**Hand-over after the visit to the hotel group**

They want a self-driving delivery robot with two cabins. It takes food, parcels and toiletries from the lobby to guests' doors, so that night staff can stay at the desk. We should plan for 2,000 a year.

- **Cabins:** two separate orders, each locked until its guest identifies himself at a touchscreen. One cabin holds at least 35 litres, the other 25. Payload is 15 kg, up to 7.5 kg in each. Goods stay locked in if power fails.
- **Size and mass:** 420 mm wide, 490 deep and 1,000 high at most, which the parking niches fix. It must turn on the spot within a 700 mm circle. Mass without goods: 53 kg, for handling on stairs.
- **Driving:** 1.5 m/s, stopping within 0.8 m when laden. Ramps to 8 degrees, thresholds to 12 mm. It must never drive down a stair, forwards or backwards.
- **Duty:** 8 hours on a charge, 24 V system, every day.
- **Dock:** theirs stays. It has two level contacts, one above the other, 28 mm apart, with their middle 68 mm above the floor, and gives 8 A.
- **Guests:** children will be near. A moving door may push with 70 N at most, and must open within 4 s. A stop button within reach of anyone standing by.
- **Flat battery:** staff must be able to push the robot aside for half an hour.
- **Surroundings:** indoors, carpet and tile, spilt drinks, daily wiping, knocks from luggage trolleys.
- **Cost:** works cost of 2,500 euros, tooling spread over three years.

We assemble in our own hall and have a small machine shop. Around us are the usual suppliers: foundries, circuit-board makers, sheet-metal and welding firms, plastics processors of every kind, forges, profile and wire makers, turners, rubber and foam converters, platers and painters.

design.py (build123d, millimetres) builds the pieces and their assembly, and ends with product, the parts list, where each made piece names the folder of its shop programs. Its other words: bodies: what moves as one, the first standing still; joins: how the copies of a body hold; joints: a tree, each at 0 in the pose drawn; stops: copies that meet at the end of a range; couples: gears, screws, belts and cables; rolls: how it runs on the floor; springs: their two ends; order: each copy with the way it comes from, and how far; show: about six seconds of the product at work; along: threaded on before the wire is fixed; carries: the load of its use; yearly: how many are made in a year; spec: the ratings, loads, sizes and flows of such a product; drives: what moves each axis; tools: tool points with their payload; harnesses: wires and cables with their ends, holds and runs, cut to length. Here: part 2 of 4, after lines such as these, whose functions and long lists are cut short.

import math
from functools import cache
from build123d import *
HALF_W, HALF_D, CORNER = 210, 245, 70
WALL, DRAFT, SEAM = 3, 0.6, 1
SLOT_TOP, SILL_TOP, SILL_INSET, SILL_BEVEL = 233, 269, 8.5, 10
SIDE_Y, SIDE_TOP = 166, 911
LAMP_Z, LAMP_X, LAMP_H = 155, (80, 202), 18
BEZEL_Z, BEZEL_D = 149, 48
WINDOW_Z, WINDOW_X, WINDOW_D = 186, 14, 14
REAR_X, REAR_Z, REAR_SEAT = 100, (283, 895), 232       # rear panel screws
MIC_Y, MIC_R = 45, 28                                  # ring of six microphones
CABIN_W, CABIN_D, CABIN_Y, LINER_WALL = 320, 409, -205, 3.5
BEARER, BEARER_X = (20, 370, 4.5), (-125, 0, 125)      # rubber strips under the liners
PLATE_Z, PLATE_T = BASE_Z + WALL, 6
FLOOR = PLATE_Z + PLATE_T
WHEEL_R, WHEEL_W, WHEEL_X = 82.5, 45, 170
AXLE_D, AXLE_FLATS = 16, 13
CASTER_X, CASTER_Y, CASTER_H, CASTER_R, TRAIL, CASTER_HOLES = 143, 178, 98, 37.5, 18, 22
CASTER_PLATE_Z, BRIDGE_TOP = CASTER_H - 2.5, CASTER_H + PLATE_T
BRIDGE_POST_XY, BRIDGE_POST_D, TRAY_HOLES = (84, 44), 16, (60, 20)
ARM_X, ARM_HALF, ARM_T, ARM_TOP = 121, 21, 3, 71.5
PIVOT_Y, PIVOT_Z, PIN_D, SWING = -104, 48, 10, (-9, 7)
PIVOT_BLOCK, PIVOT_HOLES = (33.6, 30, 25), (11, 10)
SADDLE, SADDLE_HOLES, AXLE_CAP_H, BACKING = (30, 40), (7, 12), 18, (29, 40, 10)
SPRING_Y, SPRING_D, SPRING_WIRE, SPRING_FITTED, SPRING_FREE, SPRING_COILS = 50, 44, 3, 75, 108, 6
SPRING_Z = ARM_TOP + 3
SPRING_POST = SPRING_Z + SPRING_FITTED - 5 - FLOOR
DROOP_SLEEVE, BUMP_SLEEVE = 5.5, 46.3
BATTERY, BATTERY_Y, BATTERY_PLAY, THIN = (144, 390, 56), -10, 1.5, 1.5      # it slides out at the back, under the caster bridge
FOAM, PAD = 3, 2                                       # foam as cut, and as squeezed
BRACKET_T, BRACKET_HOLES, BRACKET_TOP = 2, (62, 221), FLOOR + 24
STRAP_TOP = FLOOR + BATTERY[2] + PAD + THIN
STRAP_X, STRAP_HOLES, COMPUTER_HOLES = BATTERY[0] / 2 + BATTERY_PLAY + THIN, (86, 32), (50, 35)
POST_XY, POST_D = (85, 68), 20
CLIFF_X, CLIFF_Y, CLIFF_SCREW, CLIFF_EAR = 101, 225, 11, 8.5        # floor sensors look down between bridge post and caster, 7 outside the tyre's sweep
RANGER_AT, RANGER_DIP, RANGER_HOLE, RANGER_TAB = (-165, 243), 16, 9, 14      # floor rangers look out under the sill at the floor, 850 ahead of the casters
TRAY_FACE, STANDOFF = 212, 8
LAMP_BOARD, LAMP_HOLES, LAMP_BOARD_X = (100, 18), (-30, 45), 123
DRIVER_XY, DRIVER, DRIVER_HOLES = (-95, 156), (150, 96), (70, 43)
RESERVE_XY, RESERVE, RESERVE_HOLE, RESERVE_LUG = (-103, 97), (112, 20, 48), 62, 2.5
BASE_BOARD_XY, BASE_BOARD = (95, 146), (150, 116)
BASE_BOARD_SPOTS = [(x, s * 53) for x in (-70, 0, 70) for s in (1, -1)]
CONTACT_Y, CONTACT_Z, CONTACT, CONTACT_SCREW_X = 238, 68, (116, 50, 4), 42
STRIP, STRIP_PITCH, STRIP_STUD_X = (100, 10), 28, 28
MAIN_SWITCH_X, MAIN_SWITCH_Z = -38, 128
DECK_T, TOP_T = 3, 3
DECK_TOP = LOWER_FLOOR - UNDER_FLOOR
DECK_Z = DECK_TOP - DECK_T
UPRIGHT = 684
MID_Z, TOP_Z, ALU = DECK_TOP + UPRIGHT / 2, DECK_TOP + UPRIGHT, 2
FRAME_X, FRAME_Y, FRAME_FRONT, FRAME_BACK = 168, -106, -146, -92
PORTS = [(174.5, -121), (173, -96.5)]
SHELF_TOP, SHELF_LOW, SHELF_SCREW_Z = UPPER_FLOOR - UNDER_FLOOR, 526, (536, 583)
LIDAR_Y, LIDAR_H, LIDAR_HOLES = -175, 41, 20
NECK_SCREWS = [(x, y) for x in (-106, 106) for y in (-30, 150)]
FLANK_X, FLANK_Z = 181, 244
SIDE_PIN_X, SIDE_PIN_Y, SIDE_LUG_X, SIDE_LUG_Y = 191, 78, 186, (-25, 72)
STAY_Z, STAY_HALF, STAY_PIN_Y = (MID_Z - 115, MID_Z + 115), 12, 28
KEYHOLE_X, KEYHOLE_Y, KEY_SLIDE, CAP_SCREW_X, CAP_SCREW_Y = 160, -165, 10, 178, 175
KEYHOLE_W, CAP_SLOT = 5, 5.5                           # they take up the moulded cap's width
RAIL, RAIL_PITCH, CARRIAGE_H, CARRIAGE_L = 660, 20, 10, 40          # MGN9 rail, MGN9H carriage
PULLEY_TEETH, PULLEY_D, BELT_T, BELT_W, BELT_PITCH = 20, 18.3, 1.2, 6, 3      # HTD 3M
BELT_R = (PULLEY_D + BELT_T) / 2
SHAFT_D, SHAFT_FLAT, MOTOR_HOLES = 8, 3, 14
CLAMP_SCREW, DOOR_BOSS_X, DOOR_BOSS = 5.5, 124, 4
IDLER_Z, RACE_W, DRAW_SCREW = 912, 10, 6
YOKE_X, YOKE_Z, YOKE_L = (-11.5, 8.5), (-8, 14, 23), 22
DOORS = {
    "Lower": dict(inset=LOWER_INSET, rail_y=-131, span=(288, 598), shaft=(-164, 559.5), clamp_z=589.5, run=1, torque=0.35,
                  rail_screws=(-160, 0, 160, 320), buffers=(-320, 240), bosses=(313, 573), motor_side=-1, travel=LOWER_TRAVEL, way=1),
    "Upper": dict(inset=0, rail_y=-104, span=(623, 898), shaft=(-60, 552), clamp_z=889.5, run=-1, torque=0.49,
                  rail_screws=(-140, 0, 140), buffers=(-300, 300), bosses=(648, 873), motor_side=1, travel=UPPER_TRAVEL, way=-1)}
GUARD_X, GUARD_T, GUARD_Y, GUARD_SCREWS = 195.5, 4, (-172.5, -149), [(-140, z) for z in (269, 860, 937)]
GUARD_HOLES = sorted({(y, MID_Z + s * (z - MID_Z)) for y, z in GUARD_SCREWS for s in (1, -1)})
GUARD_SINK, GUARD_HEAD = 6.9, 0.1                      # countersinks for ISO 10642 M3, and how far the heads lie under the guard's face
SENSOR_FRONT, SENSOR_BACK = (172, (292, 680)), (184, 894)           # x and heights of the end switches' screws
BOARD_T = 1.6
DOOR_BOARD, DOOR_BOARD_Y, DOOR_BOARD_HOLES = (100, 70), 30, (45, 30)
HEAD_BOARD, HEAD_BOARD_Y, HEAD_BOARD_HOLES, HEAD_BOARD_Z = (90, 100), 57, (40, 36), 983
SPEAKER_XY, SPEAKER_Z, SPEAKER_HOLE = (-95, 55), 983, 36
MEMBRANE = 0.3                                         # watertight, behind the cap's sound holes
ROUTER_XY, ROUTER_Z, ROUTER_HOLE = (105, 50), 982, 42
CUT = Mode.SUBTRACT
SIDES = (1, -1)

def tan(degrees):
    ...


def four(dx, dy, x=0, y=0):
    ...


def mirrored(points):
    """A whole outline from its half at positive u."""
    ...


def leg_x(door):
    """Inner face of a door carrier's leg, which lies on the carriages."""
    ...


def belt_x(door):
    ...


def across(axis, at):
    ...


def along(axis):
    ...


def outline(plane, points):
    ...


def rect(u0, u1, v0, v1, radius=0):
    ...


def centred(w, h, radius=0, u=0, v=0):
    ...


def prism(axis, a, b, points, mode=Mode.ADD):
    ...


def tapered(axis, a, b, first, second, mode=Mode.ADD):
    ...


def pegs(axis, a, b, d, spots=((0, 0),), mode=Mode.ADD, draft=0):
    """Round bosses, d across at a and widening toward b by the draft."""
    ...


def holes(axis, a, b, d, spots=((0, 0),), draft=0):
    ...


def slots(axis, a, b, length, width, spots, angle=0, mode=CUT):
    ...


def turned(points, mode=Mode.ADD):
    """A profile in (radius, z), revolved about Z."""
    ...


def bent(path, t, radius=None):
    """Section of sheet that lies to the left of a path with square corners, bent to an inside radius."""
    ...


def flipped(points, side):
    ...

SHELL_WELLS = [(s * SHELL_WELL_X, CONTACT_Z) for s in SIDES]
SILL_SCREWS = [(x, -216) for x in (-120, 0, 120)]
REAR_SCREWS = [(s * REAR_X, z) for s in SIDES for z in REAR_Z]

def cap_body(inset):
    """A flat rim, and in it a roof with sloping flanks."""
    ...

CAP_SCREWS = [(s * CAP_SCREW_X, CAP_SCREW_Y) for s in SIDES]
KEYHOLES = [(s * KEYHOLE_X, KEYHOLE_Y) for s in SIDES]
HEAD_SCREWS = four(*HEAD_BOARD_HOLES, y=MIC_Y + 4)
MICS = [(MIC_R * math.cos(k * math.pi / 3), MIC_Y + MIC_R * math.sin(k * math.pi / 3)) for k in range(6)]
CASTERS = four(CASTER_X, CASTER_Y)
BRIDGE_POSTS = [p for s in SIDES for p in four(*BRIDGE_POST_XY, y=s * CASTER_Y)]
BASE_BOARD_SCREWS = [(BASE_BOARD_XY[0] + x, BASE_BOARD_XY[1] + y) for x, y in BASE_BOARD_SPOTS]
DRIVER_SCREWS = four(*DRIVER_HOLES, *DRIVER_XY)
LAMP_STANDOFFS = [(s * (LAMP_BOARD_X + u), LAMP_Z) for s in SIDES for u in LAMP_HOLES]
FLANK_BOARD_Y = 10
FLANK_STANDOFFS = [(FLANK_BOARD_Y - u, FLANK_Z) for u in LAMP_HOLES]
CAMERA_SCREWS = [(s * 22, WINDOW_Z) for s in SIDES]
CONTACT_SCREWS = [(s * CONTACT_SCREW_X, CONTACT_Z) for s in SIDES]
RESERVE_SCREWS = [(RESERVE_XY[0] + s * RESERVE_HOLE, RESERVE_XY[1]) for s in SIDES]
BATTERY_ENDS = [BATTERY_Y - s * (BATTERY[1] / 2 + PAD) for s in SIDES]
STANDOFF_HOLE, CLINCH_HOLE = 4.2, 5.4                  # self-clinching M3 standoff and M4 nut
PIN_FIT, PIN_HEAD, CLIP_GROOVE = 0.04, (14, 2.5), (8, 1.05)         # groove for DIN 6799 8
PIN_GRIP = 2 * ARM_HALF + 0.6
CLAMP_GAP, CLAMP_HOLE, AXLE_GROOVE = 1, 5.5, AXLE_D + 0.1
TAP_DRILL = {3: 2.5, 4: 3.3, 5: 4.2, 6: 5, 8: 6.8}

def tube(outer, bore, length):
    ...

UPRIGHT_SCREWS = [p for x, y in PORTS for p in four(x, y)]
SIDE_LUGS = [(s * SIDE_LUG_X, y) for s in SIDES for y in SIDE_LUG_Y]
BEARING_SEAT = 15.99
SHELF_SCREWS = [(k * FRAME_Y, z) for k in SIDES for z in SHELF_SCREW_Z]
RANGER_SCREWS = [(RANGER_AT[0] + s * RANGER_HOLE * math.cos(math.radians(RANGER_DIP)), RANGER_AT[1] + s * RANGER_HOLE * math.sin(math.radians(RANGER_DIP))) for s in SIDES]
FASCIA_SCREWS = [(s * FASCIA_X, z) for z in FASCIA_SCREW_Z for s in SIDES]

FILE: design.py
@cache
def make_deck():
    rear, flange = REAR_SEAT - 2 * DECK_T, FLANK_X + DECK_T
    with BuildPart() as deck:
        prism("Z", DECK_Z, DECK_TOP, mirrored([(175, -229, 33), (175, FRAME_FRONT, 2), (199, FRAME_FRONT, 3), (199, -65, 3), (175, -65, 2), (175, 65, 2), (199, 65, 3),
                                               (199, rear, 52), (40, rear, 3), (40, 190, 8)]))
        for s in SIDES:
            for y, half in ((0, 60), (RANGER_AT[0], RANGER_TAB)):
                prism("Y", y - half, y + half, flipped(bent([(flange, FLANK_Z - 9), (flange, DECK_TOP), (170, DECK_TOP)], DECK_T), s))
            holes("X", s * FLANK_X, s * flange, 3.4, RANGER_SCREWS)
            holes("X", s * FLANK_X, s * flange, STANDOFF_HOLE, FLANK_STANDOFFS)
            prism("X", s * REAR_X - 20, s * REAR_X + 20, bent([(215, DECK_Z), (REAR_SEAT, DECK_Z), (REAR_SEAT, REAR_Z[0] + 10)], DECK_T))
        holes("Y", rear, REAR_SEAT, CLINCH_HOLE, REAR_SCREWS[::2])
        holes("Z", DECK_Z, DECK_TOP, 9, four(*POST_XY))
        holes("Z", DECK_Z, DECK_TOP, 5.5, UPRIGHT_SCREWS)
        holes("Z", DECK_Z, DECK_TOP, CLINCH_HOLE, SILL_SCREWS)
        holes("Z", DECK_Z, DECK_TOP, 4, four(SIDE_PIN_X, SIDE_PIN_Y))
        holes("Z", DECK_Z, DECK_TOP, 3.4, NECK_SCREWS + four(LIDAR_HOLES, LIDAR_HOLES, y=LIDAR_Y))
    return deck.part


PORT_D, PORT_THREAD = TAP_DRILL[5], 14


@cache
def upright_section():
    """An extrusion with a seat for each door's rail and two screw ports."""
    low, high = (leg_x(DOORS[name]) - CARRIAGE_H for name in ("Lower", "Upper"))
    outer = [(FRAME_X, FRAME_FRONT), (low, FRAME_FRONT), (low, -116), (high, -116), (high, FRAME_BACK), (FRAME_X, FRAME_BACK),
             (FRAME_X, -116), (170, -116), (170, -126), (low - 4, -126), (low - 4, FRAME_FRONT + 4), (FRAME_X, FRAME_FRONT + 4)]
    void = [(FRAME_X + 4, -112), (high - 4, -112), (high - 4, FRAME_BACK - 4), (177.5, FRAME_BACK - 4), (177.5, -101), (FRAME_X + 4, -101)]
    with BuildSketch() as section:
        Polygon(*outer, align=None)
        Polygon(*void, align=None, mode=CUT)
        fillet(section.vertices(), 0.5)
        with Locations(*PORTS):
            Circle(PORT_D / 2, mode=CUT)
    return section.sketch


def upright_taps():
    """Cross holes as (axis, face, far end, thread, spots); those along X mirror about the middle, so one upright serves at every corner."""
    taps = []
    for door in DOORS.values():
        face = leg_x(door) - CARRIAGE_H
        taps.append(("X", face, face - 4, 3, [(door["rail_y"], z) for z in sorted({s * z for z in door["rail_screws"] + door["buffers"] for s in SIDES})]))
    return taps + [(*taps[0][:4], [(y, z - MID_Z) for y, z in GUARD_HOLES]),
                   ("X", FRAME_X, FRAME_X + 4, 4, [(FRAME_Y, s * (MID_Z - z)) for s in SIDES for z in (*SHELF_SCREW_Z, STAY_Z[0])]),
                   ("Y", FRAME_FRONT, FRAME_FRONT + 4, 3, [(SENSOR_FRONT[0], z - MID_Z) for z in SENSOR_FRONT[1]]),
                   ("Y", FRAME_BACK, FRAME_BACK - 4, 3, [(SENSOR_BACK[0], SENSOR_BACK[1] - MID_Z)])]


@cache
def make_upright():
    with BuildPart() as upright:
        extrude(upright_section(), amount=UPRIGHT / 2, both=True)
        for s in SIDES:
            holes("Z", s * UPRIGHT / 2, s * (UPRIGHT / 2 - PORT_THREAD), 5, PORTS)
        for tap in upright_taps():
            holes(*tap)
    return upright.part


@cache
def make_shelf():
    """Carries the upper cabin; its flanges hold the door motors and the cross shafts' bearings."""
    front, under, edge = CABIN_Y + WALL, SHELF_TOP - ALU, FRAME_X - 2 * ALU
    with BuildPart() as shelf:
        prism("Z", under, SHELF_TOP, rect(-edge, edge, front + 2 * ALU, 204, 1))
        prism("X", -160, 160, bent([(-180, SHELF_TOP), (front, SHELF_TOP), (front, SHELF_LOW)], ALU))
        for s in SIDES:
            prism("Y", -196, 150, flipped(bent([(FRAME_X, SHELF_LOW), (FRAME_X, SHELF_TOP), (150, SHELF_TOP)], ALU), s))
            holes("X", s * edge, s * FRAME_X, 4.5, SHELF_SCREWS)
            holes("X", s * edge, s * FRAME_X, BEARING_SEAT, [door["shaft"] for door in DOORS.values()])      # seats for F688
        for door in DOORS.values():
            holes("X", door["motor_side"] * edge, door["motor_side"] * FRAME_X, 3.4, four(MOTOR_HOLES, MOTOR_HOLES, *door["shaft"]))
        holes("Y", front, front + ALU, CLINCH_HOLE, FASCIA_SCREWS)
        holes("Z", under, SHELF_TOP, STANDOFF_HOLE, four(*DOOR_BOARD_HOLES, y=DOOR_BOARD_Y))
    return shelf.part


@cache
def make_liner_bearer():
    with BuildPart() as bearer:
        prism("Z", 0, BEARER[2], centred(*BEARER[:2]))
    return bearer.part


@cache
def make_top_plate():
    rear, top = REAR_SEAT - 2 * TOP_T, TOP_Z + TOP_T
    with BuildPart() as plate:
        prism("Z", TOP_Z, top, mirrored([(200, -200, 25), (200, rear, 50), (75, rear, 3), (75, 30, 25)]))
        prism("Z", TOP_Z, top, rect(-110, 110, -150, -40, 25), CUT)
        for s in SIDES:
            prism("X", s * REAR_X - 20, s * REAR_X + 20, bent([(REAR_SEAT, REAR_Z[1] - 12), (REAR_SEAT, top), (215, top)], TOP_T))
        holes("Y", rear, REAR_SEAT, CLINCH_HOLE, REAR_SCREWS[1::2])
        holes("Z", TOP_Z, top, 5.5, UPRIGHT_SCREWS)
        holes("Z", TOP_Z, top, CLINCH_HOLE, SIDE_LUGS)
        holes("Z", TOP_Z, top, 4.5, [p for door in DOORS.values() for p in four(belt_x(door), DRAW_SCREW, y=door["shaft"][0])])
        slots("Z", TOP_Z, top, CAP_SLOT, 4.5, CAP_SCREWS)
        slots("Z", TOP_Z, top, KEY_SLIDE + KEYHOLE_W, KEYHOLE_W, [(x, y + KEY_SLIDE / 2) for x, y in KEYHOLES], 90)
        holes("Z", TOP_Z, top, 9, [(x, y + KEY_SLIDE) for x, y in KEYHOLES])
    return plate.part


@cache
def make_panel_stay():
    """Spans two uprights; the side panel's feet drop over its pins."""
    with BuildPart() as stay:
        prism("X", FRAME_X - THIN, FRAME_X, rect(FRAME_Y - 9, 9 - FRAME_Y, 4 - STAY_HALF, STAY_HALF, 2))
        prism("Y", -38, 38, bent([(FRAME_X - THIN, 0), (FRAME_X - THIN, -STAY_HALF), (SIDE_PIN_X + 6.5, -STAY_HALF)], THIN))
        holes("X", FRAME_X - THIN, FRAME_X, 4.5, [(s * FRAME_Y, 0) for s in SIDES])
        holes("Z", -STAY_HALF, THIN - STAY_HALF, 4, [(SIDE_PIN_X, s * STAY_PIN_Y) for s in SIDES])
    return stay.part


@cache
def make_slot_guard():
    """Stands in the side slot between the ways of the two carriers, and leaves no gap over 10; turned over, it serves the other side."""
    (front, back), ear, low, brace = GUARD_Y, GUARD_SCREWS[0][0] + 8, DECK_TOP + 0.5, GUARD_HOLES[1][1]
    half = [(front, SILL_TOP + 1, 2), (-SIDE_Y, SILL_TOP + 1, 2), (-SIDE_Y, low, 2), (ear, low, 2), (ear, low + 14, 2), (back, low + 24, 4),
            (back, brace - 17, 4), (ear, brace - 7, 2), (ear, brace + 7, 2), (back, brace + 17, 4)]
    with BuildPart() as guard:
        prism("X", 0, GUARD_T, half + [(y, 2 * MID_Z - z, r) for y, z, r in half[::-1]])
        with Locations(*[Plane((GUARD_T, y, z), z_dir=along("X")).location for y, z in GUARD_HOLES]):
            CounterSinkHole(1.7, GUARD_SINK / 2, counter_sink_angle=90)
    return guard.part


# ---- Door drives
def carriage_z(door):
    return door["span"][0] + CARRIAGE_L / 2, door["span"][1] - CARRIAGE_L / 2


def carriage_screws(door):
    return [p for z in carriage_z(door) for p in four(7.5, 8, door["rail_y"], z)]      # MGN9H: 15 x 16


def clamp_y(door):
    return door["shaft"][0] + door["run"] * BELT_R


def carrier(door):
    """Follows the door's corner and reaches back to the carriages and the belt; turned over, it serves the other side."""
    mid, half = sum(door["span"]) / 2, (door["span"][1] - door["span"][0]) / 2 - 2
    x, y = leg_x(door), door["inset"] + WALL + DOOR_BOSS - HALF_D
    end = max(door["rail_y"] + 12, clamp_y(door) + 11)
    with BuildPart() as part:
        prism("Z", -half, half, bent([(110, y), (x + THIN, y), (x + THIN, end)], THIN, x - HALF_W + CORNER))
        if end > door["rail_y"] + 12:
            prism("X", x, x + THIN, rect(door["rail_y"] + 13, end + 10, 30 - half, half - 30, 6), CUT)
        holes("Y", y, y + THIN, 3.4, [(DOOR_BOSS_X, z - mid) for z in door["bosses"]])
        holes("X", x, x + THIN, 3.4, [(u, z - mid) for u, z in carriage_screws(door)] + four(CLAMP_SCREW, door["clamp_z"] - mid, clamp_y(door)))
    return part.part


@cache
def make_lower_carrier():
    return carrier(DOORS["Lower"])


@cache
def make_upper_carrier():
    return carrier(DOORS["Upper"])


def shaft_half(door):
    return belt_x(door) + 4.5


def cross_shaft(door):
    half = shaft_half(door)
    with BuildPart() as shaft:
        pegs("X", -half, half, SHAFT_D)
        prism("X", -half, half, rect(-SHAFT_D, SHAFT_D, SHAFT_FLAT, SHAFT_D), CUT)
    return shaft.part


@cache
def make_lower_shaft():
    return cross_shaft(DOORS["Lower"])


@cache
def make_upper_shaft():
    return cross_shaft(DOORS["Upper"])


YOKE = [(x, z, 0.5) for x, z in ((YOKE_X[0], YOKE_Z[0]), (-RACE_W / 2, YOKE_Z[0]), (-RACE_W / 2, YOKE_Z[1]), (RACE_W / 2, YOKE_Z[1]),
                                 (RACE_W / 2, YOKE_Z[0]), (YOKE_X[1], YOKE_Z[0]), (YOKE_X[1], YOKE_Z[2]), (YOKE_X[0], YOKE_Z[2]))]
DRAW_SCREWS = [(0, s * DRAW_SCREW) for s in SIDES]


@cache
def make_idler_yoke():
    """Origin on the idler. Two screws through the top plate, in line with the belt, draw it up."""
    with BuildPart() as yoke:
        prism("Y", -YOKE_L / 2, YOKE_L / 2, YOKE)
        holes("X", YOKE_X[0], 0, 5)
        holes("X", 0, YOKE_X[1], 5.1)
        holes("Z", *YOKE_Z[1:], 4, DRAW_SCREWS)
    return yoke.part


@cache
def make_belt_clamp():
    """The belt is pushed into the slit, and its teeth lie in the grooves; z = 0 bears on the carrier."""
    screws = [(s * CLAMP_SCREW, 0) for s in SIDES]
    with BuildPart() as clamp:
        prism("Z", 0, 2.5, centred(18, 18, 2))
        tapered("Z", 2, 11.5, rect(-3.2, 4.2, -8.8, 8.8, 0.5), rect(-3, 4, -8.6, 8.6, 0.5))
        pegs("Z", 8.5, 2, 6, screws, draft=1)
        holes("Z", 0, 8.5, 2.2, screws, DRAFT)
        prism("Z", 4.5, 11.5, centred(BELT_T, 20), CUT)
        slots("Z", 4.5, 11.5, 2.3, 1.8, [(0.65, k * BELT_PITCH) for k in range(-2, 3)])
    return clamp.part


# ---- Boards
def board(size, spots, ports=()):
    with BuildPart() as part:
        prism("Z", 0, BOARD_T, centred(*size, 2))
        holes("Z", 0, BOARD_T, 3.2, spots)
        if ports:
            holes("Z", 0, BOARD_T, 0.8, ports)
    return part.part


HEAD_BOARD_SPOTS = [(-x, y - HEAD_BOARD_Y) for x, y in HEAD_SCREWS]
GASKET_D, GASKET_PORTS = (2 * MIC_R + 9, 2 * MIC_R - 9, 3), [(x, y - MIC_Y) for x, y in MICS]
HEAD_BOARD_PORTS = [(-x, y - HEAD_BOARD_Y) for x, y in MICS]


@cache
def make_base_board():
    return board(BASE_BOARD, BASE_BOARD_SPOTS)


@cache
def make_door_board():
    return board(DOOR_BOARD, four(*DOOR_BOARD_HOLES))


@cache
def make_head_board():
    return board(HEAD_BOARD, HEAD_BOARD_SPOTS, HEAD_BOARD_PORTS)


@cache
def make_lamp_board():
    return board(LAMP_BOARD, [(u, 0) for u in LAMP_HOLES])


@cache
def make_microphone_gasket():
    """A foam ring; the acoustic membrane on its upper face closes the ports to water."""
    with BuildPart() as gasket:
        add(tube(*GASKET_D[:2], FOAM))
        holes("Z", 0, FOAM - MEMBRANE, GASKET_D[2], GASKET_PORTS)
    return gasket.part


# ---- Bought units
UP, DOWN, FRONT, BACK, RIGHT, LEFT = (0, 0, 1), (0, 0, -1), (0, -1, 0), (0, 1, 0), (1, 0, 0), (-1, 0, 0)
DRIVER_H, MOTOR_H, MOTOR_SOCKET = 26, 34, 90
PLUGS = {"XT60": (15.5, 8.2, 8), "MR60": (19, 8, 8), "RJ45": (13.5, 13, 13), "USB-A": (16, 8, 12), "USB-C": (12, 6.5, 6.5), "U.FL": (3, 3, 0.8),
         **{f"JST PH {n}": (2 * n + 1.8, 4.5, 4.5) for n in range(2, 8)}, **{f"JST XH {n}": (2.5 * n + 2.3, 5.7, 5) for n in (4, 6)}}
SOCKETS = {                                            # plug, middle of the mouth, way out, way of the pins
    "Battery": {"out": ("XT60", (34, BATTERY[1] / 2, 36), BACK, RIGHT), "data": ("JST PH 3", (64, BATTERY[1] / 2, 44), BACK, RIGHT)},
    "Computer": {"supply": ("JST XH 4", (25, 55, 15), BACK, RIGHT), "lan": ("RJ45", (-18, 55, 15), BACK, RIGHT),
                 "usb": ("USB-A", (-15, -55, 15), FRONT, RIGHT), "lidar": ("JST PH 4", (20, -55, 15), FRONT, RIGHT)},
    "Wheel driver": {"supply": ("XT60", (50, 16, DRIVER_H), UP, BACK), "can": ("JST PH 4", (50, -9, DRIVER_H), UP, BACK),
                     "right phases": ("MR60", (30, -34, DRIVER_H), UP, RIGHT), "right sensors": ("JST PH 7", (30, -20, DRIVER_H), UP, RIGHT),
                     "left phases": ("MR60", (-10, -20, DRIVER_H), UP, RIGHT), "left sensors": ("JST PH 7", (-10, -6, DRIVER_H), UP, RIGHT)},
    "Lidar": {"out": ("JST PH 4", (0, -28, 10), FRONT, RIGHT)},
    "Depth camera": {"out": ("USB-C", (0, 0, 0), DOWN, RIGHT)},
    "Ultrasonic sensor": {"out": ("JST PH 3", (0, 0, -14), DOWN, RIGHT)},
    "Floor sensor": {"out": ("JST PH 3", (0.5, 0, 14), UP, BACK)},
    "Floor ranger": {"out": ("JST PH 3", (0, 0, 12), UP, RIGHT)},
    "Door motor": {"out": ("JST XH 6", (MOTOR_SOCKET, 0, MOTOR_H), UP, BACK)},
    "Screen": {"supply": ("JST PH 7", (0, 50, -19.5), BACK, RIGHT), "speaker": ("JST PH 2", (-55, 50, -19.5), BACK, RIGHT), "lan": ("RJ45", (75, 0, -19.5), RIGHT, BACK)},
    "Router": {"supply": ("JST PH 2", (-25, 10, -12.5), LEFT, BACK), "computer": ("RJ45", (0, 36, -12.5), BACK, RIGHT), "screen": ("RJ45", (14, -36, -12.5), FRONT, RIGHT),
               **{f"aerial {k}": ("U.FL", (x, y, -22), DOWN, BACK) for k, (x, y) in enumerate(((-19, 30), (-19, 22), (19, 30)), 1)}}}


def sockets(unit):
    """Each is a pocket, with its row of contacts as one blade."""
    for plug, at, out, row in SOCKETS[unit].values():
        width, height, depth = PLUGS[plug]
        mouth = Plane(at, x_dir=row, z_dir=out)
        extrude(outline(mouth, centred(width + 0.4, height + 0.4)), amount=-depth, dir=out, mode=CUT)
        extrude(outline(mouth.offset(-depth), centred(0.6 * width, 0.2 * height)), amount=0.9 * depth, dir=out)


def stator_teeth(mode):
    with BuildSketch(Plane.XY.offset(-10)) as teeth:
        with PolarLocations(46, 27):
            Rectangle(20, 5)
        with PolarLocations(55.5, 27):
            Rectangle(3, 10)
    extrude(teeth.sketch, amount=20, mode=mode)


AXLE_END = WHEEL_X - ARM_X + SADDLE[0] / 2 + 1


@cache
def make_hub_stator():
    """Axle, laminated stack and encoder; z points outboard from the middle of the wheel."""
    with BuildPart() as stator:
        turned([(0, -AXLE_END), (AXLE_D / 2, -AXLE_END), (AXLE_D / 2, -24), (8.5, -24), (8.5, -11), (11, -11), (11, -9), (26, -9), (26, -7.5), (11, -7.5), (11, -3),
                (31, -3), (31, -10), (38, -10), (38, 10), (31, 10), (31, 3), (11, 3), (11, 7), (8.5, 7), (8.5, 16.5), (0, 16.5)])
        for s in SIDES:
            prism("Z", -AXLE_END, -30, centred(20, 4, v=s * (AXLE_FLATS / 2 + 2)), CUT)
        stator_teeth(Mode.ADD)
        holes("Z", -AXLE_END, -4, 8.5)                 # way of the leads
        holes("X", 0, 12, 4, [(0, -5.2)])
    return stator.part


@cache
def make_hub_winding():
    with BuildPart() as winding:
        turned(rect(40, 53, -14, 14, 2))
        stator_teeth(CUT)
    return winding.part


@cache
def make_hub_brake():
    """Magnet and armature; without current, springs press the armature on the rotor's side wall."""
    with BuildPart() as brake:
        turned([(23, 3), (30.8, 3), (30.8, 10.5), (39, 10.5), (39, 14.5), (60, 14.5), (60, 16.7), (23, 16.7)])
    return brake.part


def make_hub_bearing():
    return tube(35, 17, 10)                            # 6003


@cache
def make_hub_rotor():
    with BuildPart() as rotor:
        turned([(9, -22), (70, -22), (70, 21), (45, 21), (40, 22.5), (0, 22.5), (0, 17.2), (17.55, 17.2), (17.55, 7), (22, 7), (22, 17), (62, 17), (62, -17),
                (22, -17), (22, -11), (17.55, -11), (17.55, -21.1), (9, -21.1)])
        with PolarLocations(60.5, 30):
            Box(4.5, 10, 22)                           # magnets
        holes("Z", -22, -20, 4, [(66 * math.cos(k * math.pi / 3), 66 * math.sin(k * math.pi / 3)) for k in range(6)])      # cover screws
    return rotor.part


@cache
def make_tyre():
    with BuildPart() as tyre:
        turned([(70, -WHEEL_W / 2), (WHEEL_R, -WHEEL_W / 2, 8), (WHEEL_R, WHEEL_W / 2, 8), (70, WHEEL_W / 2)])
        for s in SIDES:
            turned(centred(3, 2, u=WHEEL_R, v=s * 6), CUT)
    return tyre.part


@cache
def make_caster_plate():
    with BuildPart() as plate:
        prism("Z", CASTER_PLATE_Z, CASTER_H, centred(56, 56, 5))
        turned([(0, 79), (9, 79), (9, 81.9), (5, 81.9), (5, 88), (22, 88), (22, CASTER_PLATE_Z), (0, CASTER_PLATE_Z)])
        holes("Z", CASTER_H - 2, CASTER_H, 32)
        holes("Z", CASTER_PLATE_Z, CASTER_H, 5.5, four(CASTER_HOLES, CASTER_HOLES))
    return plate.part


@cache
def make_caster_fork():
    with BuildPart() as fork:
        pegs("Z", 82, 87.95, 44)
        holes("Z", 82, 88, 10.1)
        for s in SIDES:
            prism("X", s * 14, s * 16.5, [(-14, 83), (TRAIL - 6, CASTER_R - 9, 6), (TRAIL + 10, CASTER_R - 9, 6), (14, 83)])
        pegs("X", -17, 17, 8, [(TRAIL, CASTER_R)])
    return fork.part


@cache
def make_caster_wheel():
    half = [(4.03, 13.9), (11, 13.9), (11, 8), (27, 8), (29, 12), (CASTER_R, 12, 6)]
    with BuildPart() as wheel:
        turned(half + [(p[0], -p[1], *p[2:]) for p in half[::-1]])
    return wheel.part


@cache
def flanged(bore, outer, length, flange, thick):
    """The flange stands on z = 0; the body points down."""
    with BuildPart() as ring:
        turned([(bore / 2, thick - length), (outer / 2, thick - length), (outer / 2, 0), (flange / 2, 0), (flange / 2, thick), (bore / 2, thick)])
    return ring.part


@cache
def make_bearing_outer_ring():
    with BuildPart() as ring:
        add(flanged(10.66, 16, 5, 18, 1.1))
        holes("Z", -2.45, -0.35, 13.06)
    return ring.part


@cache
def make_bearing_inner_ring():
    with BuildPart() as ring:
        pegs("Z", 0, 5, 10.6)
        pegs("Z", 1.5, 3.5, 13)                        # the balls' track
        holes("Z", 0, 5, SHAFT_D)
    return ring.part


@cache
def make_battery():
    with BuildPart() as pack:
        prism("Z", 0, BATTERY[2], centred(*BATTERY[:2], 6))
        prism("Y", BATTERY[1] / 2, BATTERY[1] / 2 + 6, centred(24, 12, 2, -50, 40))      # cap of its fuse
        prism("X", -28, 16, bent([(BATTERY[1] / 2 + 20, 36), (BATTERY[1] / 2 + 20, 52), (BATTERY[1] / 2, 52)], 3))      # pull
        sockets("Battery")
    return pack.part


@cache
def make_reserve_pack():
    """Twenty AAA cells in two staggered rows, between end caps with lugs."""
    with BuildPart() as pack:
        prism("Z", 0, RESERVE[2], centred(*RESERVE[:2], 5))
        prism("Z", 0, RESERVE_LUG, centred(2 * RESERVE_HOLE + 12, 12, 3))
        holes("Z", 0, RESERVE_LUG, 4.5, [(s * RESERVE_HOLE, 0) for s in SIDES])
    return pack.part


@cache
def make_computer():
    with BuildPart() as computer:
        prism("Z", 0, 32, centred(86, 110, 4))
        prism("Z", 0, THIN, centred(112, 82, 3))
        holes("Z", 0, THIN, 3.4, four(*COMPUTER_HOLES))
        for x in range(-35, 36, 7):
            prism("Z", 25, 32, centred(4, 110, u=x), CUT)
        sockets("Computer")
    return computer.part


@cache
def make_wheel_driver():
    with BuildPart() as driver:
        prism("Z", 0, 2, centred(*DRIVER, 3))
        prism("Z", 2, DRIVER_H, centred(DRIVER[0] - 22, DRIVER[1], 2))
        holes("Z", 0, 2, 3.4, four(*DRIVER_HOLES))
        sockets("Wheel driver")
    return driver.part


@cache
def make_lidar():
    """z = 0 is its foot; the scan window is at the far end."""
    with BuildPart() as lidar:
        prism("Z", 0, 20, centred(56, 56, 8))
        turned([(0, 20), (27, 20), (27, 26), (25, 26), (24, LIDAR_H, 2), (0, LIDAR_H)])
        holes("Z", 0, 7, 3, four(LIDAR_HOLES, LIDAR_HOLES))
        sockets("Lidar")
    return lidar.part


@cache
def make_depth_camera():
    with BuildPart() as camera:
        prism("Z", 0, 21, centred(60, 20, 5))
        pegs("Z", 21, 25, 12, [(s * WINDOW_X, 0) for s in SIDES])
        holes("Z", 0, 6, 3, [(x, 0) for x, z in CAMERA_SCREWS])
        sockets("Depth camera")
    return camera.part


@cache
def make_ultrasonic_sensor():
    with BuildPart() as sensor:
        turned([(0, -14), (9, -14), (9, 0), (12, 0), (12, 4), (9, 4), (9, 29, 1), (0, 29)])
        sockets("Ultrasonic sensor")
    return sensor.part


@cache
def make_floor_sensor():
    with BuildPart() as sensor:
        prism("Z", 0, CLIFF_EAR, rect(-CLIFF_SCREW - 4, 7, -6, 6, 1))
        prism("Z", CLIFF_EAR, 14, rect(-6, 7, -6, 6, 1))
        pegs("Z", -3, 0, 6.3)
        holes("Z", 0, CLIFF_EAR, 3.2, [(-CLIFF_SCREW, 0)])
        sockets("Floor sensor")
    return sensor.part


RANGER_HOLES = [(s * RANGER_HOLE, 0) for s in SIDES]


@cache
def make_floor_ranger():
    """z = 0 is its mounting face; it looks along x."""
    with BuildPart() as ranger:
        prism("Z", 0, 12, centred(28, 13, 2))
        holes("X", 13, 14, 4, [(s * 2.3, 6) for s in SIDES])
        holes("Z", 0, 7, 3, RANGER_HOLES)
        sockets("Floor ranger")
    return ranger.part


@cache
def panel_switch(barrel, depth, head, height):
    """z = 0 is the panel's face."""
    with BuildPart() as switch:
        pegs("Z", -depth, 0, barrel)
        pegs("Z", 0, 2, barrel + 3)
        pegs("Z", 2, height - 1, min(head, barrel) - 3)
        pegs("Z", max(height - 7, 2), height, head)
        fillet(switch.edges().group_by(Axis.Z)[-1], min(height / 4, 4))
    return switch.part


@cache
def eared_box(width, length, depth, hole):
    """A unit that hangs under z = 0 by two ears."""
    with BuildPart() as box:
        prism("Z", -depth, 0, centred(width, length, 3))
        prism("Z", -2, 0, centred(12, 2 * hole + 10, 4))
        holes("Z", -2, 0, 3.2, [(0, s * hole) for s in SIDES])
    return box.part


@cache
def make_router():
    with BuildPart() as router:
        add(eared_box(50, 72, 22, ROUTER_HOLE))
        sockets("Router")
    return router.part


@cache
def make_aerial():
    with BuildPart() as aerial:
        prism("Z", -0.6, 0, centred(36, 14, 1))
    return aerial.part


@cache
def make_speaker_membrane():
    """Follows the underside of the cap's roof."""
    with BuildPart() as membrane:
        add(cap_body(WALL))
        prism("Z", 980, 1000, centred(22, 46, 3, *SPEAKER_XY), Mode.INTERSECT)
        add(Pos(0, 0, -MEMBRANE) * cap_body(WALL), mode=CUT)
    return membrane.part


@cache
def make_rail():
    """x points away from its seat."""
    spots = [(0, k * RAIL_PITCH) for k in range(-16, 17)]
    with BuildPart() as rail:
        side = [(0, 4.5), (3.8, 4.5), (4.6, 3.7), (5.4, 4.5), (6.5, 4.5)]
        prism("Z", -RAIL / 2, RAIL / 2, [(x, -y) for x, y in side] + side[::-1])
        holes("X", 0, 3, 3.5, spots)
        holes("X", 3, 6.5, 6, spots)
    return rail.part


@cache
def make_carriage():
    with BuildPart() as carriage:
        side = [(CARRIAGE_H, 10), (2, 10), (2, 4.53), (3.85, 4.53), (4.6, 3.78), (5.35, 4.53), (6.6, 4.53)]
        prism("Z", -CARRIAGE_L / 2, CARRIAGE_L / 2, side + [(x, -y) for x, y in side[::-1]])
        holes("X", CARRIAGE_H - 3, CARRIAGE_H, 3, four(7.5, 8))
    return carriage.part


@cache
def make_door_motor():
    """Worm gearmotor with a hollow output; z = 0 is its mounting face, and the can points along x."""
    with BuildPart() as motor:
        prism("Z", 0, MOTOR_H, rect(-18, 34, -20, 20, 3))
        pegs("X", 34, 84, 31, [(0, 18)])
        pegs("X", 84, 96, 28, [(0, 18)])
        prism("Z", 18, MOTOR_H, centred(8, 20, u=MOTOR_SOCKET))
        holes("Z", 0, MOTOR_H, 12.06)
        holes("Z", 8, 26, 26)
        holes("Z", 0, 6, 3, four(MOTOR_HOLES, MOTOR_HOLES))
        sockets("Door motor")
    return motor.part


def flat_bore(a, b):
    """Fills the side of a round bore that the shaft's flat leaves free."""
    prism("Z", a, b, rect(-3, 3, SHAFT_FLAT, SHAFT_D / 2 + 0.5))


@cache
def make_motor_output():
    with BuildPart() as output:
        pegs("Z", -3.1, MOTOR_H, 12)
        pegs("Z", 8.1, 25.9, 25)
        holes("Z", -3.1, MOTOR_H, SHAFT_D)
        flat_bore(-3.1, MOTOR_H)
    return output.part


def toothed_wheel():
    pegs("Z", -3.5, 3.5, PULLEY_D)
    with PolarLocations(PULLEY_D / 2 - 0.3, PULLEY_TEETH):
        Cylinder(0.9, 7, mode=CUT)
    for s in SIDES:
        pegs("Z", s * 3.5, s * 4.3, 24)


HUB, SET_SCREW_Z = 12, -8.2


@cache
def make_pulley():
    with BuildPart() as pulley:
        toothed_wheel()
        pegs("Z", -HUB, -4.3, 18)
        holes("Z", -HUB, 5, SHAFT_D)
        holes("Y", 0, 9, 3, [(0, SET_SCREW_Z)])
    return pulley.part


@cache
def make_idler():
    with BuildPart() as idler:
        toothed_wheel()
        holes("Z", -5, 5, 8.06)
        holes("Z", -2.05, 2.05, 11.06)
    return idler.part


@cache
def make_idler_race():
    with BuildPart() as race:
        turned([(2.55, -RACE_W / 2), (4, -RACE_W / 2), (4, -2), (5.5, -2), (5.5, 2), (4, 2), (4, RACE_W / 2), (2.55, RACE_W / 2)])
    return race.part


def belt(door):
    """Origin on the cross shaft."""
    # Only the belt's back is drawn; its teeth lie in the grooves of pulleys and clamp
    reach = IDLER_Z - door["shaft"][1]
    with BuildPart() as loop:
        for d, mode in ((PULLEY_D + 2 * BELT_T, Mode.ADD), (PULLEY_D, CUT)):
            slots("X", -BELT_W / 2, BELT_W / 2, abs(reach) + d, d, [(0, reach / 2)], 90, mode)
    return loop.part


@cache
def make_lower_belt():
    return belt(DOORS["Lower"])


@cache
def make_upper_belt():
    return belt(DOORS["Upper"])


@cache
def make_end_switch():
    """Inductive; it senses the steel carrier along x, across a gap of 1.5."""
    with BuildPart() as switch:
        prism("Z", 0, 8, rect(-3.5, 16, -4, 4, 0.5))
        holes("Z", 0, 8, 3.2)
    return switch.part


@cache
def make_tie_mount():
    """Self-adhesive; the bundle runs along x."""
    with BuildPart() as mount:
        prism("Z", 0, 1.2, centred(13, 13, 1))
        prism("Z", 1.2, 4, centred(9, 5))
        prism("Z", 1.2, 2.8, centred(5, 5), CUT)
    return mount.part


# ---- Standard parts
def hexagon(flats):
    return [(flats / math.sqrt(3) * math.cos(k * math.pi / 3), flats / math.sqrt(3) * math.sin(k * math.pi / 3)) for k in range(6)]

@cache
def button_screw(d, length):
    r, h = 0.95 * d if d < 6 else 0.875 * d, 0.55 * d
    with BuildPart() as screw:
        turned([(0, -length), (0.38 * d, -length), (d / 2, 0.12 * d - length), (d / 2, 0), (r, 0), (r, 0.15 * h), (0.85 * r, 0.5 * h), (0.45 * r, h), (0, h)])
        prism("Z", 0.3 * h, h, hexagon({3: 2, 4: 2.5, 5: 3, 6: 4, 8: 5}[d]), CUT)
    return screw.part


@cache
def cap_screw(d, length):
    r = {3: 2.75, 5: 4.25}[d]
    with BuildPart() as screw:
        turned([(0, -length), (0.38 * d, -length), (d / 2, 0.12 * d - length), (d / 2, 0), (r, 0), (r, d), (0, d)])
        prism("Z", 0.45 * d, d, hexagon({3: 2.5, 5: 4}[d]), CUT)
    return screw.part


@cache
def countersunk_screw(d, length):
    with BuildPart() as screw:
        turned([(0, -length), (0.38 * d, -length), (d / 2, 0.12 * d - length), (d / 2, -0.62 * d), (1.12 * d, 0), (0, 0)])
        prism("Z", -0.4 * d, 0, hexagon(2 * d / 3), CUT)
    return screw.part


@cache
def tapping_screw(length):
    with BuildPart() as screw:
        turned([(0, -length), (0.3, -length), (1.45, 2.3 - length), (1.45, 0), (2.75, 0), (2.75, 1.4), (1.8, 2.4), (0, 2.4)])
        for size in ((2.8, 0.7), (0.7, 2.8)):
            prism("Z", 1.1, 2.4, centred(*size), CUT)
    return screw.part


@cache
def make_set_screw():
    with BuildPart() as screw:
        pegs("Z", -6, 0, 3)
        prism("Z", -2, 0, hexagon(1.5), CUT)
    return screw.part


@cache
def nut(d, flats, height):
    with BuildPart() as part:
        prism("Z", 0, height, hexagon(flats))
        holes("Z", 0, height, d)
    return part.part


@cache
def pin(d, length):
    with BuildPart() as part:
        pegs("Z", 0, length, d)
        chamfer(part.edges().group_by(Axis.Z)[-1], 0.12 * d)
    return part.part


@cache
def insert(d, length):
    with BuildPart() as part:
        pegs("Z", -length, 0, d + 1)
        holes("Z", -length, 0, d)
    return part.part


@cache
def make_e_clip():
    with BuildPart() as clip:
        add(tube(16, CLIP_GROOVE[0], 1))
        prism("Z", 0, 1, rect(0, 9, -3.4, 3.4), CUT)
    return clip.part


# ---- Places of all copies, in the order of assembly
# Screws M3x6 and M4x8, the two sizes that meet mouldings, are bought with a nylon locking patch (DIN 267-28) and go in dry.
# The other machine screws and the set screws go in with medium threadlocker. Under "press" stand also the knurled inserts, which are
# melted in, and the self-clinching nuts, studs and standoffs, which swage the sheet into their groove
AT, BODIES, JOINS, JOINTS, STOPS, COUPLES, DRIVES, SPRINGS, WHEELS = {}, {"chassis": ["Bottom plate-1"]}, [], [], [], [], [], [], []
HAND = {1: "right", -1: "left"}


def spot(x=0, y=0, z=0, way=UP, x_way=None):
    """A place whose z points along way."""
    return Plane((x, y, z), x_dir=x_way or (BACK if way[0] else RIGHT), z_dir=way).location


def copy(name, place=Location(), body=None):
    AT.setdefault(name, []).append(place)
    name = f"{name}-{len(AT[name])}"
    if body:
        BODIES.setdefault(body, []).append(name)
    return name


def put(copies, way=UP, travel=30, **more):
    return {"put": [copies] if isinstance(copies, str) else copies, **(more or {"from": way, "travel": travel})}


def fit(name, face, at, spots, body=None, into=None, how="press", travel=20):
    """Puts small parts on a face across an axis; with "-Y" their z points to -Y, and they come from there."""
    way = tuple(along(face[1]) * int(face[0] + "1"))
    copies = [copy(name, spot(*across(face[1], at).from_local_coords(s), way), body) for s in spots]
    JOINS.extend([c, into, how] for c in copies if into)
    return put(copies, way, travel)


def pressed_through(name, face, at, spots, into):
    """Self-clinching standoffs and studs go in from the sheet's far face."""
    step = fit(name, face, at, spots, into=into)
    return {**step, "from": [-v for v in step["from"]]}


def bonded(name, place, into, way, travel=20):
    JOINS.append([c := copy(name, place), into, "glue"])
    return put(c, way, travel)


def group(name, steps, way=UP, travel=30, **more):
    return [{"group": name, "steps": steps}, put("@" + name, way, travel, **more)]


def hinge(name, on, at, axis, **more):
    JOINTS.append({"name": name, "type": "hinge", "on": on, "moves": name, "at": at, "axis": axis, **more})
    return name


TIES = {}


def tie(name, on, at, way, run):
    """A tie mount on a face; the bundle lies 8 above that face."""
    step = bonded("Tie mount", spot(*at, way, run), on, way, 10)
    TIES[name] = {"tie": step["put"][0], "at": [a + 8 * w for a, w in zip(at, way)], "along": run}
    return step


def running_gear():
    steps = [put(copy("Bottom plate")), fit("Bridge post", "+Z", FLOOR, BRIDGE_POSTS), fit("Screw M6x16", "-Z", PLATE_Z, BRIDGE_POSTS),
             put([copy("Caster bridge", spot(y=end * CASTER_Y, x_way=(end, 0, 0))) for end in (-1, 1)]), fit("Screw M6x16", "+Z", BRIDGE_TOP, BRIDGE_POSTS)]
    for x, y in CASTERS:
        name = f"{'front' if y < 0 else 'rear'} {HAND[x // CASTER_X]} caster"
        swivel = hinge(name, "chassis", (x, y, CASTER_H - 10), UP)
        roll = hinge(name + " wheel", swivel, (x, y + TRAIL, CASTER_R), RIGHT)
        unit = [copy("Caster plate", spot(x, y)), copy("Caster fork", spot(x, y), swivel), copy("Caster wheel", spot(x, y + TRAIL, CASTER_R, RIGHT), roll)]
        WHEELS.append([roll, unit[2]])
        steps += [put(unit, DOWN, 80), fit("Screw M5x8", "-Z", CASTER_PLATE_Z, four(CASTER_HOLES, CASTER_HOLES, x, y), travel=110)]
    for s in SIDES:
        x, out, inward = s * ARM_X, (s, 0, 0), (-s, 0, 0)
        arm = hinge(HAND[s] + " arm", "chassis", (x, PIVOT_Y, PIVOT_Z), RIGHT, range=SWING)      # it droops only over a gap
        wheel = hinge(HAND[s] + " wheel", arm, (s * WHEEL_X, 0, WHEEL_R), RIGHT)
        pivot, hub, top = spot(x, PIVOT_Y, PIVOT_Z), spot(s * WHEEL_X, 0, WHEEL_R, out, (0, s, 0)), SPRING_Z + SPRING_FITTED
        channel, rod, low_seat = copy("Swing arm", pivot, arm), copy("Spring post", spot(x, SPRING_Y, FLOOR)), copy("Lower seat", spot(x, SPRING_Y, ARM_TOP), arm)
        droop, bump = copy("Droop stop", spot(x, SPRING_Y, FLOOR)), copy("Bump stop", spot(x, SPRING_Y, FLOOR + SPRING_POST - BUMP_SLEEVE))
        spring = copy("Spring", spot(x, SPRING_Y, SPRING_Z))
        motor = [copy("Hub stator", hub, arm), copy("Hub rotor", hub, wheel), copy("Tyre", hub, wheel), copy("Hub winding", hub, arm), copy("Hub brake", hub, arm),
                 *[copy("Hub bearing", hub * Pos(0, 0, z), arm) for z in (-21, 7)]]
        block, bore = copy("Pivot block", spot(x, PIVOT_Y, FLOOR)), [(PIVOT_Y, PIVOT_Z)]
        steps += [*group(HAND[s] + " pivot", [put(block), fit("Pivot bush", "+X", x + PIVOT_BLOCK[0] / 2, bore, into=block), fit("Pivot bush", "-X", x - PIVOT_BLOCK[0] / 2, bore, into=block)]),
                  fit("Cap screw M5x30", "+Z", FLOOR + PIVOT_BLOCK[2], four(*PIVOT_HOLES, x, PIVOT_Y), travel=40),
                  put(rod), fit("Screw M6x16", "-Z", PLATE_Z, [(x, SPRING_Y)]), put(droop, UP, 140),
                  *group(HAND[s] + " drive", [
                      put(channel), put(low_seat, UP, 40), put(copy("Axle backing", spot(x, 0, ARM_TOP - ARM_T), arm), DOWN, 40),
                      put(copy("Axle saddle", spot(x, 0, WHEEL_R - CLAMP_GAP / 2), arm)), put(motor, out, 50),
                      put(copy("Axle cap", spot(x, 0, WHEEL_R + CLAMP_GAP / 2, DOWN), arm)),
                      fit("Cap screw M5x40", "+Z", WHEEL_R + CLAMP_GAP / 2 + AXLE_CAP_H, four(*SADDLE_HOLES, x), arm, travel=60)], UP, 180),
                  put(copy("Pivot pin", spot(x + s * ARM_HALF, PIVOT_Y, PIVOT_Z, inward), arm), out, 60),
                  put(copy("E-clip", spot(x + s * (ARM_HALF - PIN_GRIP), PIVOT_Y, PIVOT_Z, inward, DOWN), arm)),
                  put(bump, UP, 50), put(spring, UP, 80), put(copy("Upper seat", spot(x, SPRING_Y, top, DOWN))), fit("Screw M6x16", "+Z", top + 3, [(x, SPRING_Y)])]
        JOINS.extend([[droop, rod, "press"], [bump, rod, "press"]])
        STOPS.extend([{"joint": arm, "at": SWING[0], "between": [channel, droop]}, {"joint": arm, "at": SWING[1], "between": [low_seat, bump]}])
        SPRINGS.append({"copy": spring, "from": ["chassis", (x, SPRING_Y, top)], "to": [arm, (x, SPRING_Y, SPRING_Z)]})
        DRIVES.append({"joint": wheel, "by": motor[:2], "rated": 8, "peak": 15, "speed": 1040, "brake": True})      # 1.5 m/s
        WHEELS.append([wheel, motor[2]])
    return steps


def corner_lamps(end):
    """Two lamp boards on a tray's standoffs, each with its plug toward the middle."""
    face, y = ("+Y" if end > 0 else "-Y"), end * (TRAY_FACE + STANDOFF)
    return [put([copy("Lamp board", spot(s * LAMP_BOARD_X, y, LAMP_Z, (0, end, 0), (s, 0, 0))) for s in SIDES], (0, end, 0)),
            fit("Screw M3x6", face, y + end * BOARD_T, LAMP_STANDOFFS)]


BAY_Z, COMPUTER_Z, STRAP_TIES = BRIDGE_TOP + STANDOFF, STRAP_TOP - THIN + STANDOFF, (30, -36)


def battery():
    """The pack slides in from the back against its stop; the clamp with the charging plate follows it."""
    clamp, strip_y = copy("Battery clamp"), CONTACT_Y + CONTACT[2]
    contacts = [put(copy("Contact plate", spot(0, CONTACT_Y, CONTACT_Z, BACK)))]
    for s in SIDES:
        z = CONTACT_Z + s * STRIP_PITCH / 2
        strip, studs = copy("Charging strip", spot(0, strip_y, z, BACK)), [(k * STRIP_STUD_X, z) for k in SIDES]
        contacts += [*group(f"strip {HAND[s]}", [put(strip), pressed_through("Stud", "-Y", strip_y + THIN, studs, strip)], BACK),
                     fit("Nut M3", "-Y", CONTACT_Y, studs)]
    contacts.append(fit("Nut M3", "-Y", CONTACT_Y - 3.4, [(-STRIP_STUD_X, CONTACT_Z + s * STRIP_PITCH / 2) for s in SIDES]))      # over the ring terminals
    return [put(copy("Battery", spot(0, BATTERY_Y, FLOOR)), BACK, 460),
            *group("battery clamp", [put(clamp), fit("Clinch nut", "-Y", CONTACT_Y - BRACKET_T, CONTACT_SCREWS + SHELL_WELLS, into=clamp),
                                     bonded("Battery pad", spot(0, BATTERY_ENDS[1], BRACKET_TOP - 10, FRONT), clamp, FRONT),
                                     tie("clamp", clamp, (55, CONTACT_Y - BRACKET_T, 70), FRONT, UP),
                                     *group("charging contacts", contacts, BACK), fit("Screw M4x8", "+Y", strip_y, CONTACT_SCREWS)], BACK, 70),
            fit("Screw M4x8", "+Z", FLOOR + BRACKET_T, four(*BRACKET_HOLES)[1::2], travel=150)]


def base_electrics():
    front, rear, strap, stop = copy("Front tray"), copy("Rear tray"), copy("Battery strap"), copy("Battery stop")
    switch, sonar = [(MAIN_SWITCH_X, MAIN_SWITCH_Z)], [(0, BEZEL_Z)]
    return [put([copy("Floor sensor", spot(s * CLIFF_X, end * CLIFF_Y, BRIDGE_TOP, UP, (-s, 0, 0))) for end in (-1, 1) for s in SIDES]),
            fit("Screw M3x12", "+Z", BRIDGE_TOP + CLIFF_EAR, four(CLIFF_X + CLIFF_SCREW, CLIFF_Y)),
            *group("strap", [put(strap), pressed_through("Standoff", "+Z", STRAP_TOP - THIN, four(*COMPUTER_HOLES), strap),
                             *[bonded("Battery pad", spot(0, s * 20, STRAP_TOP - THIN, DOWN), strap, DOWN, 80) for s in SIDES],
                             *[tie(f"strap {y}", strap, (64, y, STRAP_TOP), UP, FRONT) for y in STRAP_TIES]], UP, 80),
            fit("Screw M4x8", "+Z", FLOOR + THIN, four(*STRAP_HOLES)),
            *group("battery stop", [put(stop), bonded("Battery pad", spot(0, BATTERY_ENDS[0], BRACKET_TOP - 10, BACK), stop, BACK)], FRONT, 40),
            fit("Screw M4x8", "+Z", FLOOR + BRACKET_T, four(*BRACKET_HOLES)[::2]),
            put(copy("Computer", spot(z=COMPUTER_Z))), fit("Screw M3x6", "+Z", COMPUTER_Z + THIN, four(*COMPUTER_HOLES)),
            *group("front tray", [put(front), pressed_through("Standoff", "-Y", -TRAY_FACE, LAMP_STANDOFFS, front), *corner_lamps(-1),
                                  fit("Depth camera", "-Y", -TRAY_FACE - THIN, [(0, WINDOW_Z)]), fit("Screw M3x6", "+Y", -TRAY_FACE, CAMERA_SCREWS),
                                  fit("Ultrasonic sensor", "-Y", -TRAY_FACE - THIN, sonar), fit("Nut M18", "+Y", -TRAY_FACE, sonar),
                                  tie("tray", front, (35, -158, BRIDGE_TOP + THIN), UP, FRONT),
                                  tie("right nose", front, (45, -TRAY_FACE - THIN, 152), FRONT, DOWN), tie("left nose", front, (-25, -TRAY_FACE - THIN, 118), FRONT, LEFT)], UP, 130),
            fit("Screw M4x8", "+Z", BRIDGE_TOP + THIN, four(*TRAY_HOLES, y=-CASTER_Y)),
            *group("rear tray", [put(rear), pressed_through("Standoff", "+Y", TRAY_FACE, LAMP_STANDOFFS, rear),
                                 pressed_through("Standoff", "+Z", BRIDGE_TOP, BASE_BOARD_SCREWS + DRIVER_SCREWS, rear),
                                 fit("Clinch nut", "-Z", BRIDGE_TOP, RESERVE_SCREWS, into=rear), *corner_lamps(1),
                                 fit("Ultrasonic sensor", "+Y", TRAY_FACE + THIN, sonar), fit("Nut M18", "-Y", TRAY_FACE, sonar),
                                 tie("tail", rear, (0, TRAY_FACE + THIN, 120), BACK, LEFT), tie("bay", rear, (-5, 178, BRIDGE_TOP + THIN), UP, FRONT),
                                 fit("Main switch", "+Y", CONTACT_Y + THIN, switch, travel=30), fit("Nut M20", "-Y", CONTACT_Y, switch, travel=30)], UP, 130),
            fit("Screw M4x8", "+Z", BRIDGE_TOP + THIN, four(*TRAY_HOLES, y=CASTER_Y)),
            put(copy("Wheel driver", spot(*DRIVER_XY, BAY_Z)), UP, 120), fit("Screw M3x6", "+Z", BAY_Z + 2, DRIVER_SCREWS),
            put(copy("Reserve pack", spot(*RESERVE_XY, BRIDGE_TOP + THIN)), UP, 120), fit("Screw M4x8", "+Z", BRIDGE_TOP + THIN + RESERVE_LUG, RESERVE_SCREWS, travel=60),
            put(copy("Base board", spot(*BASE_BOARD_XY, BAY_Z)), UP, 120), fit("Screw M3x6", "+Z", BAY_Z + BOARD_T, BASE_BOARD_SCREWS), *battery(),
            fit("Deck post", "+Z", FLOOR, four(*POST_XY), travel=200), fit("Screw M8x16", "-Z", PLATE_Z, four(*POST_XY))]


RANGER_TIES = (20, -112)


def frame():
    deck = copy("Deck")
    steps = [put(deck), pressed_through("Panel pin", "+Z", DECK_Z, four(SIDE_PIN_X, SIDE_PIN_Y), deck),
             fit("Clinch nut", "-Z", DECK_Z, SILL_SCREWS, into=deck), fit("Clinch nut", "-Y", REAR_SEAT - DECK_T, REAR_SCREWS[::2], into=deck)]
    for s, face in zip(SIDES, ("+X", "-X")):
        steps += [pressed_through("Standoff", face, s * FLANK_X, FLANK_STANDOFFS, deck),
                  put(copy("Lamp board", spot(s * (FLANK_X + STANDOFF), FLANK_BOARD_Y, FLANK_Z, (s, 0, 0), FRONT)), (s, 0, 0)),
                  fit("Screw M3x6", face, s * (FLANK_X + STANDOFF + BOARD_T), FLANK_STANDOFFS),
                  put(copy("Floor ranger", spot(s * FLANK_X, *RANGER_AT, (-s, 0, 0), (0, -1, -tan(RANGER_DIP)))), (-s, 0, 0)),
                  fit("Screw M3x8", face, s * (FLANK_X + DECK_T), RANGER_SCREWS),
                  *[tie(f"{HAND[s]} ranger {y}", deck, (s * 135, y, DECK_Z), DOWN, FRONT) for y in RANGER_TIES]]
    steps += [put(copy("Neck"), DOWN), fit("Tapping screw", "+Z", DECK_TOP, NECK_SCREWS),
              fit("Lidar", "-Z", DECK_Z, [(0, LIDAR_Y)]), fit("Cap screw M3x8", "+Z", DECK_TOP, four(LIDAR_HOLES, LIDAR_HOLES, y=LIDAR_Y)),
              put([copy("Upright", Location((0, 0, MID_Z), turn)) for turn in ((0, 0, 0), (0, 180, 0), (180, 0, 0), (0, 0, 180))]),
              fit("Screw M5x12", "-Z", DECK_Z, UPRIGHT_SCREWS),
              tie("lidar way", deck, (0, -92, DECK_Z), DOWN, BACK), tie("mid deck", deck, (-10, 95, DECK_Z), DOWN, LEFT), tie("rear deck", deck, (0, 160, DECK_Z), DOWN, BACK),
              *[tie(HAND[s] + " deck", deck, (s * 135, 95, DECK_Z), DOWN, (s, 0, 0)) for s in SIDES]]
    return [*group("deck", steps, UP, 80), fit("Screw M8x16", "+Z", DECK_TOP, four(*POST_XY))]


def shelf_with_drives():
    shelf, board_z, posts = copy("Shelf"), SHELF_TOP - STANDOFF, four(*DOOR_BOARD_HOLES, y=DOOR_BOARD_Y)
    steps = [put(shelf), fit("Clinch nut", "+Y", CABIN_Y + WALL + ALU, FASCIA_SCREWS, into=shelf), pressed_through("Standoff", "-Z", SHELF_TOP, posts, shelf),
             put(copy("Door board", spot(0, DOOR_BOARD_Y, board_z, DOWN, (-1, 0, 0))), DOWN, 90), fit("Screw M3x6", "-Z", board_z - BOARD_T, posts),
             tie("Lower motor way", shelf, (-75, -45, SHELF_TOP - ALU), DOWN, FRONT), tie("Upper motor way", shelf, (75, -5, SHELF_TOP - ALU), DOWN, RIGHT),
             *[tie(HAND[s] + " flange", shelf, (s * (FRAME_X - ALU), 62, 560), (-s, 0, 0), DOWN) for s in SIDES],
             *[tie(HAND[s] + " side", shelf, (s * FRAME_X, -15, 534), (s, 0, 0), FRONT) for s in SIDES], tie("shelf", shelf, (5, 150, SHELF_TOP - ALU), DOWN, FRONT)]
    for name, door in DOORS.items():
        (y, z), m = door["shaft"], door["motor_side"]
        body = hinge(name.lower() + " shaft", "chassis", (0, y, z), RIGHT)
        shaft = copy(name + " shaft", spot(0, y, z), body)
        motor = [copy("Door motor", spot(m * (FRAME_X - ALU), y, z, (-m, 0, 0))), copy("Motor output", spot(m * (FRAME_X - ALU), y, z, (-m, 0, 0), (0, -m, 0)), body)]
        bearing = [copy("Bearing outer ring", spot(-m * FRAME_X, y, z, (-m, 0, 0))), copy("Bearing inner ring", spot(-m * (FRAME_X - 3.9), y, z, (-m, 0, 0)), body)]
        steps += [put(motor, (-m, 0, 0), 20), fit("Screw M3x6", "+X" if m > 0 else "-X", m * FRAME_X, four(MOTOR_HOLES, MOTOR_HOLES, y, z)),
                  put(bearing, (-m, 0, 0)), put(shaft, (-m, 0, 0), 400)]
        JOINS.append([bearing[0], shelf, "press"])
        door["motor"] = motor
    return [*group("shelf", steps, UP, 430),
            *[put(fit("Screw M4x8", face, s * (FRAME_X - ALU), SHELF_SCREWS)["put"], path=[[-s * 50, 0, 0], [0, 360, 0]]) for s, face in zip(SIDES, ("-X", "+X"))]]


END_SWITCHES = [(1, SENSOR_FRONT[0], -1, SENSOR_FRONT[1][0]), (-1, SENSOR_FRONT[0], -1, 2 * MID_Z - SENSOR_FRONT[1][1]),      # lower door shut, open
                (1, SENSOR_BACK[0], 1, SENSOR_BACK[1]), (-1, SENSOR_BACK[0], 1, 2 * MID_Z - SENSOR_BACK[1])]                  # upper door shut, open
SWITCH_TIES = [(480, 340), (), (575, 710, 845), (490, 360)]
